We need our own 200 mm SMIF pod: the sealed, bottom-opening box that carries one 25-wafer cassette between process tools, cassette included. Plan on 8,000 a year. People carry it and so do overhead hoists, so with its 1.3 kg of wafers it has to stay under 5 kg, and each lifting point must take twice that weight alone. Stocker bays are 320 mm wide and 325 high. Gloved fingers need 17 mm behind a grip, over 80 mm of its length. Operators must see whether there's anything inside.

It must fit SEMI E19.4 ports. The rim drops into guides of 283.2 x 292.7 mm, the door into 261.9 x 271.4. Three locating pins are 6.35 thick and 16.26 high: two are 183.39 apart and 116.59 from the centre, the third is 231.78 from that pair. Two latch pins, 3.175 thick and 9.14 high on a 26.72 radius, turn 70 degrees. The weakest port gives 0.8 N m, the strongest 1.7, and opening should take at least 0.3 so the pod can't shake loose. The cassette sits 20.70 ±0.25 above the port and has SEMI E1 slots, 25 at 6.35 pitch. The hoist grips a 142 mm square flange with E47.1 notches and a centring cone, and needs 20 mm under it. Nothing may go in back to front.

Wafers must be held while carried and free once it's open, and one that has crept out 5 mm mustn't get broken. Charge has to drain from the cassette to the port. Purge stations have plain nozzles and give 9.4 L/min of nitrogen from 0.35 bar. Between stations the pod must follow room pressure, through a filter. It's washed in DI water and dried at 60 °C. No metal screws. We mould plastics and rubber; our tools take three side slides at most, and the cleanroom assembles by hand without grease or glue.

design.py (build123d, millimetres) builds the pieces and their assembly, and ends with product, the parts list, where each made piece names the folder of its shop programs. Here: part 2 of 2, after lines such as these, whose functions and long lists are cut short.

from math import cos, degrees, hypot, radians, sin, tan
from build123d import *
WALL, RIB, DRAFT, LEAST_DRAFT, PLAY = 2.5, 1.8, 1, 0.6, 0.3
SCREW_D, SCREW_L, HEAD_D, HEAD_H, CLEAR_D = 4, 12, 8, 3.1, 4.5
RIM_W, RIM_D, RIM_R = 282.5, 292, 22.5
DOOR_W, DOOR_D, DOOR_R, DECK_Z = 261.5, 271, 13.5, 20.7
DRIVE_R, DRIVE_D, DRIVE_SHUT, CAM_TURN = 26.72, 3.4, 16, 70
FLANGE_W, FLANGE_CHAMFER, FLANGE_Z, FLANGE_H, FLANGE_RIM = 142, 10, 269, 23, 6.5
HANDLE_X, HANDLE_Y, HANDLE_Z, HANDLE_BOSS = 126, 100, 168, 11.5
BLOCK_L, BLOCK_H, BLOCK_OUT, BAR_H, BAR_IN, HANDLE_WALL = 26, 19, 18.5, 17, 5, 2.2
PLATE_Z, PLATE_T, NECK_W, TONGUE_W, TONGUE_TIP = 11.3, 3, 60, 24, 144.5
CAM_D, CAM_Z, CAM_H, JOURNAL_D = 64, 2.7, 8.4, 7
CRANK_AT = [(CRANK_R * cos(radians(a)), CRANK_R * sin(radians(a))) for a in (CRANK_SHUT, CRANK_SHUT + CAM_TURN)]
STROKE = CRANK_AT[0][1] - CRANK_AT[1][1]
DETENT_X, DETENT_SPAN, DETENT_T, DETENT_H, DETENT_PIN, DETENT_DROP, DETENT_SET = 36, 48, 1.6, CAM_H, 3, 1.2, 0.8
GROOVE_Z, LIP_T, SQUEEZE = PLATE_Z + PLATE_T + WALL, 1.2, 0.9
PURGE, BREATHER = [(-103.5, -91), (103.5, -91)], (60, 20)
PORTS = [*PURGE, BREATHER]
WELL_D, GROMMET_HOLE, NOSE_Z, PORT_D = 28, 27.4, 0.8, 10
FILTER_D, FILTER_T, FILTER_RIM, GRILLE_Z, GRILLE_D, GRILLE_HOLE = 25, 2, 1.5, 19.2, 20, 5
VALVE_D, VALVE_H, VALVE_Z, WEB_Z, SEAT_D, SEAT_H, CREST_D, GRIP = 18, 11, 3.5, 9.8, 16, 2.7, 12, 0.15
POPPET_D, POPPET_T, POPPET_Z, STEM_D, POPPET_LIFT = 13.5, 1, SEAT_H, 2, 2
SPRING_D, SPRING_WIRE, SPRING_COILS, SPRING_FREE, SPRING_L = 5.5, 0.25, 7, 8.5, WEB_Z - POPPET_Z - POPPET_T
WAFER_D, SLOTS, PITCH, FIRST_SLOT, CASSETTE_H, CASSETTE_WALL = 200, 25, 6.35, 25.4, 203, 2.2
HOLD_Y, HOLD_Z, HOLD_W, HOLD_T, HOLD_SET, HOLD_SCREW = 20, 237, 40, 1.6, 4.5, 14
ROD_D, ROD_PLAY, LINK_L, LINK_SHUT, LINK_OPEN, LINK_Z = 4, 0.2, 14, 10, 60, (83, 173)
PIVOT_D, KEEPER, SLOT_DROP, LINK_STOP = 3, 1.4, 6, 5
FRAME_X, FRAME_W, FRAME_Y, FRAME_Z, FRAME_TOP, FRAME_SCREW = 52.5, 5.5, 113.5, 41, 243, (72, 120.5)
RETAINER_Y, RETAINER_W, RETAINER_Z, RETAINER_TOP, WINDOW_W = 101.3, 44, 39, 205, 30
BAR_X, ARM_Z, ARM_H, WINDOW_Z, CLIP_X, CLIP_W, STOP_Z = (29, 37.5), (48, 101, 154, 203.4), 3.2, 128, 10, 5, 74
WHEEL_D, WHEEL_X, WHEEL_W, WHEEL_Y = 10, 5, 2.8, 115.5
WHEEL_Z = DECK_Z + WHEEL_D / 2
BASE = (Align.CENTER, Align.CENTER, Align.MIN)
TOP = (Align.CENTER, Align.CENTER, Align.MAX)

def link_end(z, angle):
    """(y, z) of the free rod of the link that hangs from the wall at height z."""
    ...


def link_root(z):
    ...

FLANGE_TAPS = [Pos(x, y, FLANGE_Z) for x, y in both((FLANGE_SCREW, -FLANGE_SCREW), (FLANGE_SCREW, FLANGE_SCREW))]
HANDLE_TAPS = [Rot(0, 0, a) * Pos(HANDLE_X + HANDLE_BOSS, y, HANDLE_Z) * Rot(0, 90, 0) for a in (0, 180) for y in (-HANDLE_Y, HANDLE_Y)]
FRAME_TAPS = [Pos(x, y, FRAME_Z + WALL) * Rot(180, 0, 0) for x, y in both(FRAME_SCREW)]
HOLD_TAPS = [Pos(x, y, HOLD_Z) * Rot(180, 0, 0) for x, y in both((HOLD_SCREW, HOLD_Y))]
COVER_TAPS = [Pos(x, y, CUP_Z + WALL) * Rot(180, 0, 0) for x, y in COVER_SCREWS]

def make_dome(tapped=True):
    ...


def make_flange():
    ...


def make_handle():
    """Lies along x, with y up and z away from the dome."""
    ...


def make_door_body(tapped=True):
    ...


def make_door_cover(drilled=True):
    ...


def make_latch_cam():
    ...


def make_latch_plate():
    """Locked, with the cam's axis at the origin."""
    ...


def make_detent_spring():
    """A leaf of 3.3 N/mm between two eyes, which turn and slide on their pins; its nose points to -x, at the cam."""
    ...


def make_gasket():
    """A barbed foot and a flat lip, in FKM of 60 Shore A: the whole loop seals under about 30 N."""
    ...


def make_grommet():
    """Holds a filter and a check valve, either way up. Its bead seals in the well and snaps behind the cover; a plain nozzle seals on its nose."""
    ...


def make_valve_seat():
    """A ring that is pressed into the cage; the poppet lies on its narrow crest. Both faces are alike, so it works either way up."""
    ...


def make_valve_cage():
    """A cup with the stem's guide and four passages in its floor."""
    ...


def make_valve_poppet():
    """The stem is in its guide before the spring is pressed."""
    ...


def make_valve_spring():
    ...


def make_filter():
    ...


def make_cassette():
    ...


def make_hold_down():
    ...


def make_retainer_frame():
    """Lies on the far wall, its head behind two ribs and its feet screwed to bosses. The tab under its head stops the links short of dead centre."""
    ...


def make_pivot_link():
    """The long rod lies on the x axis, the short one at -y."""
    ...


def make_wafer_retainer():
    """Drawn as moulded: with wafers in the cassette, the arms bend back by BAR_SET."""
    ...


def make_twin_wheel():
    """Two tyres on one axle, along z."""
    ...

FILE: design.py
def make_screw():
    """ISO 7045 pan head; the origin is under the head."""
    with BuildPart() as screw:
        Cylinder(HEAD_D / 2, HEAD_H, align=BASE)
        fillet(screw.edges().sort_by(Axis.Z)[-1], 1.6)
        Cylinder(SCREW_D / 2, SCREW_L, align=TOP)
        with Locations((0, 0, HEAD_H)), PolarLocations(0, 2, angular_range=180):
            Box(4.4, 1, 2, align=TOP, mode=Mode.SUBTRACT)
    return screw.part


if __name__ == "__main__":
    handle, plate, detent, link, screw = make_handle(), make_latch_plate(), make_detent_spring(), make_pivot_link(), make_screw()
    grommet, disc, seat, cage, poppet, spring = make_grommet(), make_filter(), make_valve_seat(), make_valve_cage(), make_valve_poppet(), make_valve_spring()
    turns = [Rot(0, 0, 0), Rot(0, 0, 180)]
    valves = [Pos(*PURGE[0], VALVE_Z), Pos(*PURGE[1], VALVE_Z + VALVE_H) * Rot(180, 0, 0)]  # the outlet's lies upside down
    taps = COVER_TAPS + FRAME_TAPS + HANDLE_TAPS + FLANGE_TAPS + HOLD_TAPS
    assembly = Compound(children=[
        Location() * make_door_body(),  # Door body-1
        Location() * make_door_cover(),  # Door cover-1
        Pos(0, 0, CAM_Z) * make_latch_cam(),  # Latch cam-1
        *[turn * Pos(0, 0, PLATE_Z) * plate for turn in turns],  # Latch plate
        *[turn * Pos(DETENT_X, 0, CAM_Z) * detent for turn in turns],  # Detent spring
        Pos(0, 0, GROOVE_Z) * make_gasket(),  # Gasket-1
        *[Pos(x, y, 0) * grommet for x, y in PORTS],  # Grommet
        *[Pos(x, y, GRILLE_Z) * disc for x, y in PORTS],  # Filter
        *[valve * seat for valve in valves],  # Valve seat
        *[valve * cage for valve in valves],  # Valve cage
        *[valve * Pos(0, 0, POPPET_Z) * poppet for valve in valves],  # Valve poppet
        *[valve * Pos(0, 0, WEB_Z - SPRING_L) * spring for valve in valves],  # Valve spring
        Pos(0, 0, DECK_Z) * make_cassette(),  # Cassette-1
        Location() * make_dome(),  # Dome-1
        Pos(0, 0, FLANGE_Z) * make_flange(),  # Flange-1
        *[turn * Pos(HANDLE_X, 0, HANDLE_Z) * Rot(90, 90, 0) * handle for turn in turns],  # Handle
        Pos(0, HOLD_Y, HOLD_Z) * make_hold_down(),  # Hold-down-1
        Location() * make_retainer_frame(),  # Retainer frame-1
        *[Pos(0, *link_root(z)) * Rot(LINK_SHUT, 0, 0) * link for z in LINK_Z],  # Pivot link
        Location() * make_wafer_retainer(),  # Wafer retainer-1
        Pos(0, WHEEL_Y, WHEEL_Z) * Rot(0, 90, 0) * make_twin_wheel(),  # Twin wheel-1
        *[tap * Pos(0, 0, WALL) * screw for tap in taps],  # Screw
    ])

    def pair(name):
        return [f"{name}-1", f"{name}-2"]

    def screws(group):
        return [f"Screw-{taps.index(tap) + 1}" for tap in group]

    def made(folder, material, finish, **more):
        return {"folder": folder, "material": material, "finish": finish, **more}

    def put(names, way, travel):
        return {"put": names, "from": way, "travel": travel}

    def in_valve(n, z, x=0):
        return list((valves[n - 1] * Pos(x, 0, z)).position)

    UP, DOWN, X, Z = [0, 0, 1], [0, 0, -1], [1, 0, 0], [0, 0, 1]
    BLACK, GREY, NATURAL = "black plastic", "#3a3c3f plastic", "#c9b99b plastic"
    SWING, OVER = LINK_OPEN - LINK_SHUT, LINK_STOP - LINK_SHUT
    CHECKS, FILTERS = ((1, "inlet", UP), (2, "outlet", DOWN)), (1, 2, 3)  # each valve with the way it opens
    (y0, z0), ends = link_end(0, LINK_SHUT), {a: link_end(0, LINK_SHUT + a) for a in range(10, SWING + 1, 10)}
    rolling = [{"move": {"lift": z0 - z + 0.1, "lower link": a, "wheel": degrees((y0 - y) * 2 / WHEEL_D)}, "seconds": 0.15, "steady": True} for a, (y, z) in ends.items()]
    product = {
        "name": "200 mm wafer SMIF pod",
        "yearly": 8000,
        "pieces": {
            "Dome": made("dome", "PC", "clear"),
            "Flange": made("flange", "PC ESD", BLACK),
            "Handle": made("handle", "PC", "#2ea6e0 plastic"),
            "Hold-down": made("hold_down", "PEEK ESD", BLACK, flexible=True),
            "Retainer frame": made("retainer_frame", "PC ESD", BLACK),
            "Pivot link": made("pivot_link", "PEEK ESD", BLACK),
            "Wafer retainer": made("wafer_retainer", "PEEK ESD", BLACK),
            "Twin wheel": made("twin_wheel", "PEEK ESD", BLACK),  # earths the retainer to the door
            "Door body": made("door_body", "PC ESD", GREY),
            "Door cover": made("door_cover", "PC ESD", GREY),
            "Latch cam": made("latch_cam", "acetal (POM)", "white plastic"),
            "Latch plate": made("latch_plate", "PEEK ESD", BLACK),
            "Detent spring": made("detent_spring", "PEEK", NATURAL, flexible=True),
            "Gasket": made("gasket", "rubber FKM", "black rubber"),
            "Grommet": made("grommet", "rubber FKM", "black rubber"),
            "Valve seat": made("valve_seat", "rubber FKM", "black rubber"),
            "Valve cage": made("valve_cage", "PEEK", NATURAL),
            "Valve poppet": made("valve_poppet", "PEEK", NATURAL),
            "Valve spring": made("valve_spring", "stainless steel 304", "stainless steel"),
            "Cassette": made("cassette", "PEEK ESD", BLACK),
            "Filter": {"bought": "ePTFE ULPA membrane filter, 3 mbar at 5.3 cm/s, in a PP rim, 25 x 2", "material": "PP", "finish": GREY, "grams": 0.3},
            "Screw": {"bought": "PEEK pan head screw M4 x 12, as ISO 7045", "material": "PEEK", "finish": BLACK, "grams": 0.4,
                      "threads": [{"male": True, "d": SCREW_D, "pitch": 0.7, "from": [0, 0, 0], "to": [0, 0, -SCREW_L]}]},
        },
        "bodies": {
            "door": ["Door body-1"],
            "cam": ["Latch cam-1"],
            "far plate": ["Latch plate-1"],
            "near plate": ["Latch plate-2"],
            "inlet poppet": ["Valve poppet-1"],
            "outlet poppet": ["Valve poppet-2"],
            "dome": ["Dome-1", "Flange-1", "Handle-1", "Handle-2", "Hold-down-1", "Retainer frame-1", *screws(FRAME_TAPS + HANDLE_TAPS + FLANGE_TAPS + HOLD_TAPS)],
            "lower link": ["Pivot link-1"],
            "upper link": ["Pivot link-2"],
            "retainer": ["Wafer retainer-1"],
            "wheel": ["Twin wheel-1"],
        },
        "joins": [
            ["Gasket-1", "Door body-1", "press"],
            ["Cassette-1", "Door body-1", "rests"],
            *[[f"Grommet-{n}", other, how] for n in FILTERS for other, how in ((f"Filter-{n}", "press"), ("Door body-1", "press"), ("Door cover-1", "snap"))],
            *[[f"Valve cage-{n}", f"{other}-{n}", "press"] for n in (1, 2) for other in ("Valve seat", "Grommet")],
            *[[name, "Retainer frame-1", "snap"] for name in pair("Pivot link")],
            *[[name, "Wafer retainer-1", "snap"] for name in ("Pivot link-1", "Pivot link-2", "Twin wheel-1")],
        ],
        "joints": [
            {"name": "latch", "type": "hinge", "on": "door", "moves": "cam", "at": [0, 0, CAM_Z], "axis": Z, "range": [0, CAM_TURN], "holds_by": ["Detent spring-1", "Latch cam-1"]},
            # The plates go 0.2 beyond their locked place as the cranks pass dead centre
            *[{"name": name, "type": "slide", "on": "door", "moves": name, "at": [0, side * 60, PLATE_Z], "axis": [0, -side, 0], "range": [-0.25, STROKE]}
              for name, side in (("far plate", 1), ("near plate", -1))],
            # The gas itself opens the poppets: the inlet's into the pod, the outlet's out of it
            *[{"name": name, "type": "slide", "on": "door", "moves": f"{name} poppet", "at": in_valve(n, POPPET_Z), "axis": way, "range": [0, POPPET_LIFT], "holds_by": "load"}
              for n, name, way in CHECKS],
            # As on a bench opener; on a tool's port the dome is clamped and the door descends
            {"name": "lift", "type": "slide", "on": "door", "moves": "dome", "at": [0, 0, 0], "axis": Z, "range": [0, 240], "after": {"latch": CAM_TURN}, "comes_out": True, "holds_by": "hand"},
            # The door holds the retainer up by its wheel, and it starts to fall with the first of the lift
            {"name": "lower link", "type": "hinge", "on": "dome", "moves": "lower link", "at": [0, *link_root(LINK_Z[0])], "axis": X, "range": [OVER, SWING],
             "after": {"latch": CAM_TURN, "lift": 20}, "holds_by": "load"},
            {"name": "retainer", "type": "hinge", "on": "lower link", "moves": "retainer", "at": [0, *link_end(LINK_Z[0], LINK_SHUT)], "axis": X, "range": [-SWING, -OVER]},
            {"name": "upper link", "type": "hinge", "on": "retainer", "moves": "upper link", "at": [0, *link_end(LINK_Z[1], LINK_SHUT)], "axis": X, "range": [OVER, SWING]},
            {"name": "wheel", "type": "hinge", "on": "retainer", "moves": "wheel", "at": [0, WHEEL_Y, WHEEL_Z], "axis": X},
        ],
        "loops": [
            *[{"between": [name, "cam"], "type": "slot", "at": [side * CRANK_AT[0][0], side * CRANK_AT[0][1], PLATE_Z + PLATE_T / 2], "axis": Z, "along": X}
              for name, side in (("far plate", 1), ("near plate", -1))],
            {"between": ["upper link", "dome"], "at": [0, *link_root(LINK_Z[1])], "axis": X},
        ],
        "stops": [
            *[{"joint": "latch", "at": at, "between": ["Latch cam-1", name]} for at in (0, CAM_TURN) for name in pair("Latch plate")],
            *[{"joint": "lower link", "at": at, "between": ["Wafer retainer-1", other]} for at, other in ((OVER, "Retainer frame-1"), (SWING, "Dome-1"))],
            *[{"joint": name, "at": at, "between": [f"Valve poppet-{n}", f"{other}-{n}"]}
              for n, name, _ in CHECKS for at, other in ((0, "Valve seat"), (POPPET_LIFT, "Valve cage"))],
        ],
        "springs": [{"copy": f"Valve spring-{n}", "from": ["door", in_valve(n, WEB_Z)], "to": [f"{name} poppet", in_valve(n, WEB_Z - SPRING_L)]} for n, name, _ in CHECKS],
        # Each wafer bar yields on its four arms, until the wafers meet the plate
        "limbs": [{"name": name, "of": "Wafer retainer-1", "box": [[side * (RETAINER_W / 2 + 9) - 8.5, WAFER_D / 2 - 10, DECK_Z], [side * (RETAINER_W / 2 + 9) + 8.5, FRAME_Y, FRAME_TOP]],
                   "at": [side * (RETAINER_W / 2 + 3), RETAINER_Y, WINDOW_Z], "axis": [0, 0, side], "range": [0, 9]} for name, side in (("left bar", -1), ("right bar", 1))],
        # Detents, hold-down and the gasket's lip are drawn as moulded, not as they lie bent
        "bends": [["Detent spring-1", "Latch cam-1"], ["Detent spring-2", "Latch cam-1"], ["Hold-down-1", "Cassette-1"], ["Gasket-1", "Dome-1"]],
        "order": [
            {"put": ["Door body-1"]},
            *[{"put": [f"Latch plate-{n}"], "path": [[0, -side * 12, 0], [0, 0, -30]]} for n, side in ((1, 1), (2, -1))],
            put(["Latch cam-1"], DOWN, 30),
            *[put(names, DOWN, 30) for names in (pair("Detent spring"), ["Door cover-1"], screws(COVER_TAPS))],
            # Each port is a closed cartridge that goes in, and comes out, through the cover
            *[{"group": name, "steps": [
                {"group": f"{name} valve", "steps": [{"put": [f"Valve cage-{n}"]}, *[put([f"Valve {piece}-{n}"], [0, 0, -way[2]], 15) for piece in ("spring", "poppet", "seat")]]},
                {"put": [f"Grommet-{n}"]}, put([f"@{name} valve"], UP, 25), put([f"Filter-{n}"], UP, 10)]} for n, name, way in CHECKS],
            {"group": "breather", "steps": [{"put": ["Grommet-3"]}, put(["Filter-3"], UP, 10)]},
            *[put([f"@{name}"], DOWN, 30) for name in ("inlet", "outlet", "breather")],
            *[put([name], UP, 20) for name in ("Gasket-1", "Cassette-1")],
            {"group": "top", "steps": [
                {"put": ["Dome-1"]},
                put(["Hold-down-1"], DOWN, 260),
                put(screws(HOLD_TAPS), DOWN, 260),
                {"group": "linkage", "steps": [
                    {"put": ["Wafer retainer-1"]},
                    put(["Twin wheel-1", "Pivot link-1", "Pivot link-2"], [0, 1, 0], 30),
                    {"put": ["Retainer frame-1"], "path": [[0, 0, SLOT_DROP], [0, -8, 0], [0, 0, 250]]},
                ]},
                put(["@linkage"], DOWN, 260),
                put(screws(FRAME_TAPS), DOWN, 260),
                *[put(names, [side, 0, 0], 30) for n, side in ((1, 1), (2, -1)) for names in ([f"Handle-{n}"], screws(HANDLE_TAPS[2 * n - 2:2 * n]))],
                put(["Flange-1"], UP, 30),
                put(screws(FLANGE_TAPS), UP, 40),
            ]},
            # The latch is open for this step and is locked after it
            put(["@top"], UP, 240),
        ],
        "carries": [{"on": ["Cassette-1"], "newtons": 13}],  # 25 wafers
        "spec": {
            "size": [2 * (HANDLE_X + BLOCK_OUT), RIM_D, FLANGE_Z + FLANGE_H], "grams": 3200, "wafer": WAFER_D, "range_c": [15, 60], "celsius": [15, 60], "watts": 0,
            "mates": [["Cassette-1", "wafer slots 200"], ["Door body-1", "SEMI E19.4 port door"], ["Dome-1", "SEMI E19.4 port guides"], ["Flange-1", "SEMI E47.1 hoist flange"]],
            "wetted": [f"{name}-1" for name in ("Dome", "Door body", "Gasket", "Cassette", "Hold-down", "Retainer frame", "Wafer retainer", "Twin wheel")]
            + [copy for name in ("Pivot link", "Valve seat", "Valve cage", "Valve poppet", "Valve spring") for copy in pair(name)]
            + [f"{name}-{n}" for name in ("Grommet", "Filter") for n in FILTERS] + screws(FRAME_TAPS + HOLD_TAPS),
            "meets": ["N2", "DI water"],
            # Ports give 800 to 1700 N mm; the latch takes about 750
            "work": [{"drive": "latch", "by": "motor", "out": "far plate", "travel": STROKE, "newtons": 30, "rated": 1700}],
            "loads": [{"on": name, "newtons": 100, "way": UP} for name in ("Flange-1", "Handle-1", "Handle-2")] + [{"joint": "latch", "newton_metres": 1.7}],
            "flows": [{"of": "nitrogen", "bar": 0.35, "in": in_valve(n, -1.5), "out": in_valve(n, VALVE_H + 1.5), "open": {name: POPPET_LIFT}, "shut": {name: 0}, "bore": 1} for n, name, _ in CHECKS]
            + [{"of": "air", "in": [*BREATHER, NOSE_Z + 1], "out": [*BREATHER, GRILLE_Z - FILTER_T - 1], "bore": 8}],
        },
        "show": [
            {"move": {"latch": CAM_TURN, "inlet": POPPET_LIFT, "outlet": POPPET_LIFT}, "seconds": 1},
            *rolling,
            {"move": {"lift": 240}, "seconds": 1.5},
            {"move": {"lift": rolling[-1]["move"]["lift"]}, "seconds": 1.5},
            *rolling[-2::-1],
            {"move": {"lift": 0, "lower link": 0, "wheel": 0}, "seconds": 0.15},
            {"move": {"latch": 0, "inlet": 0, "outlet": 0}, "seconds": 1},
        ],
    }
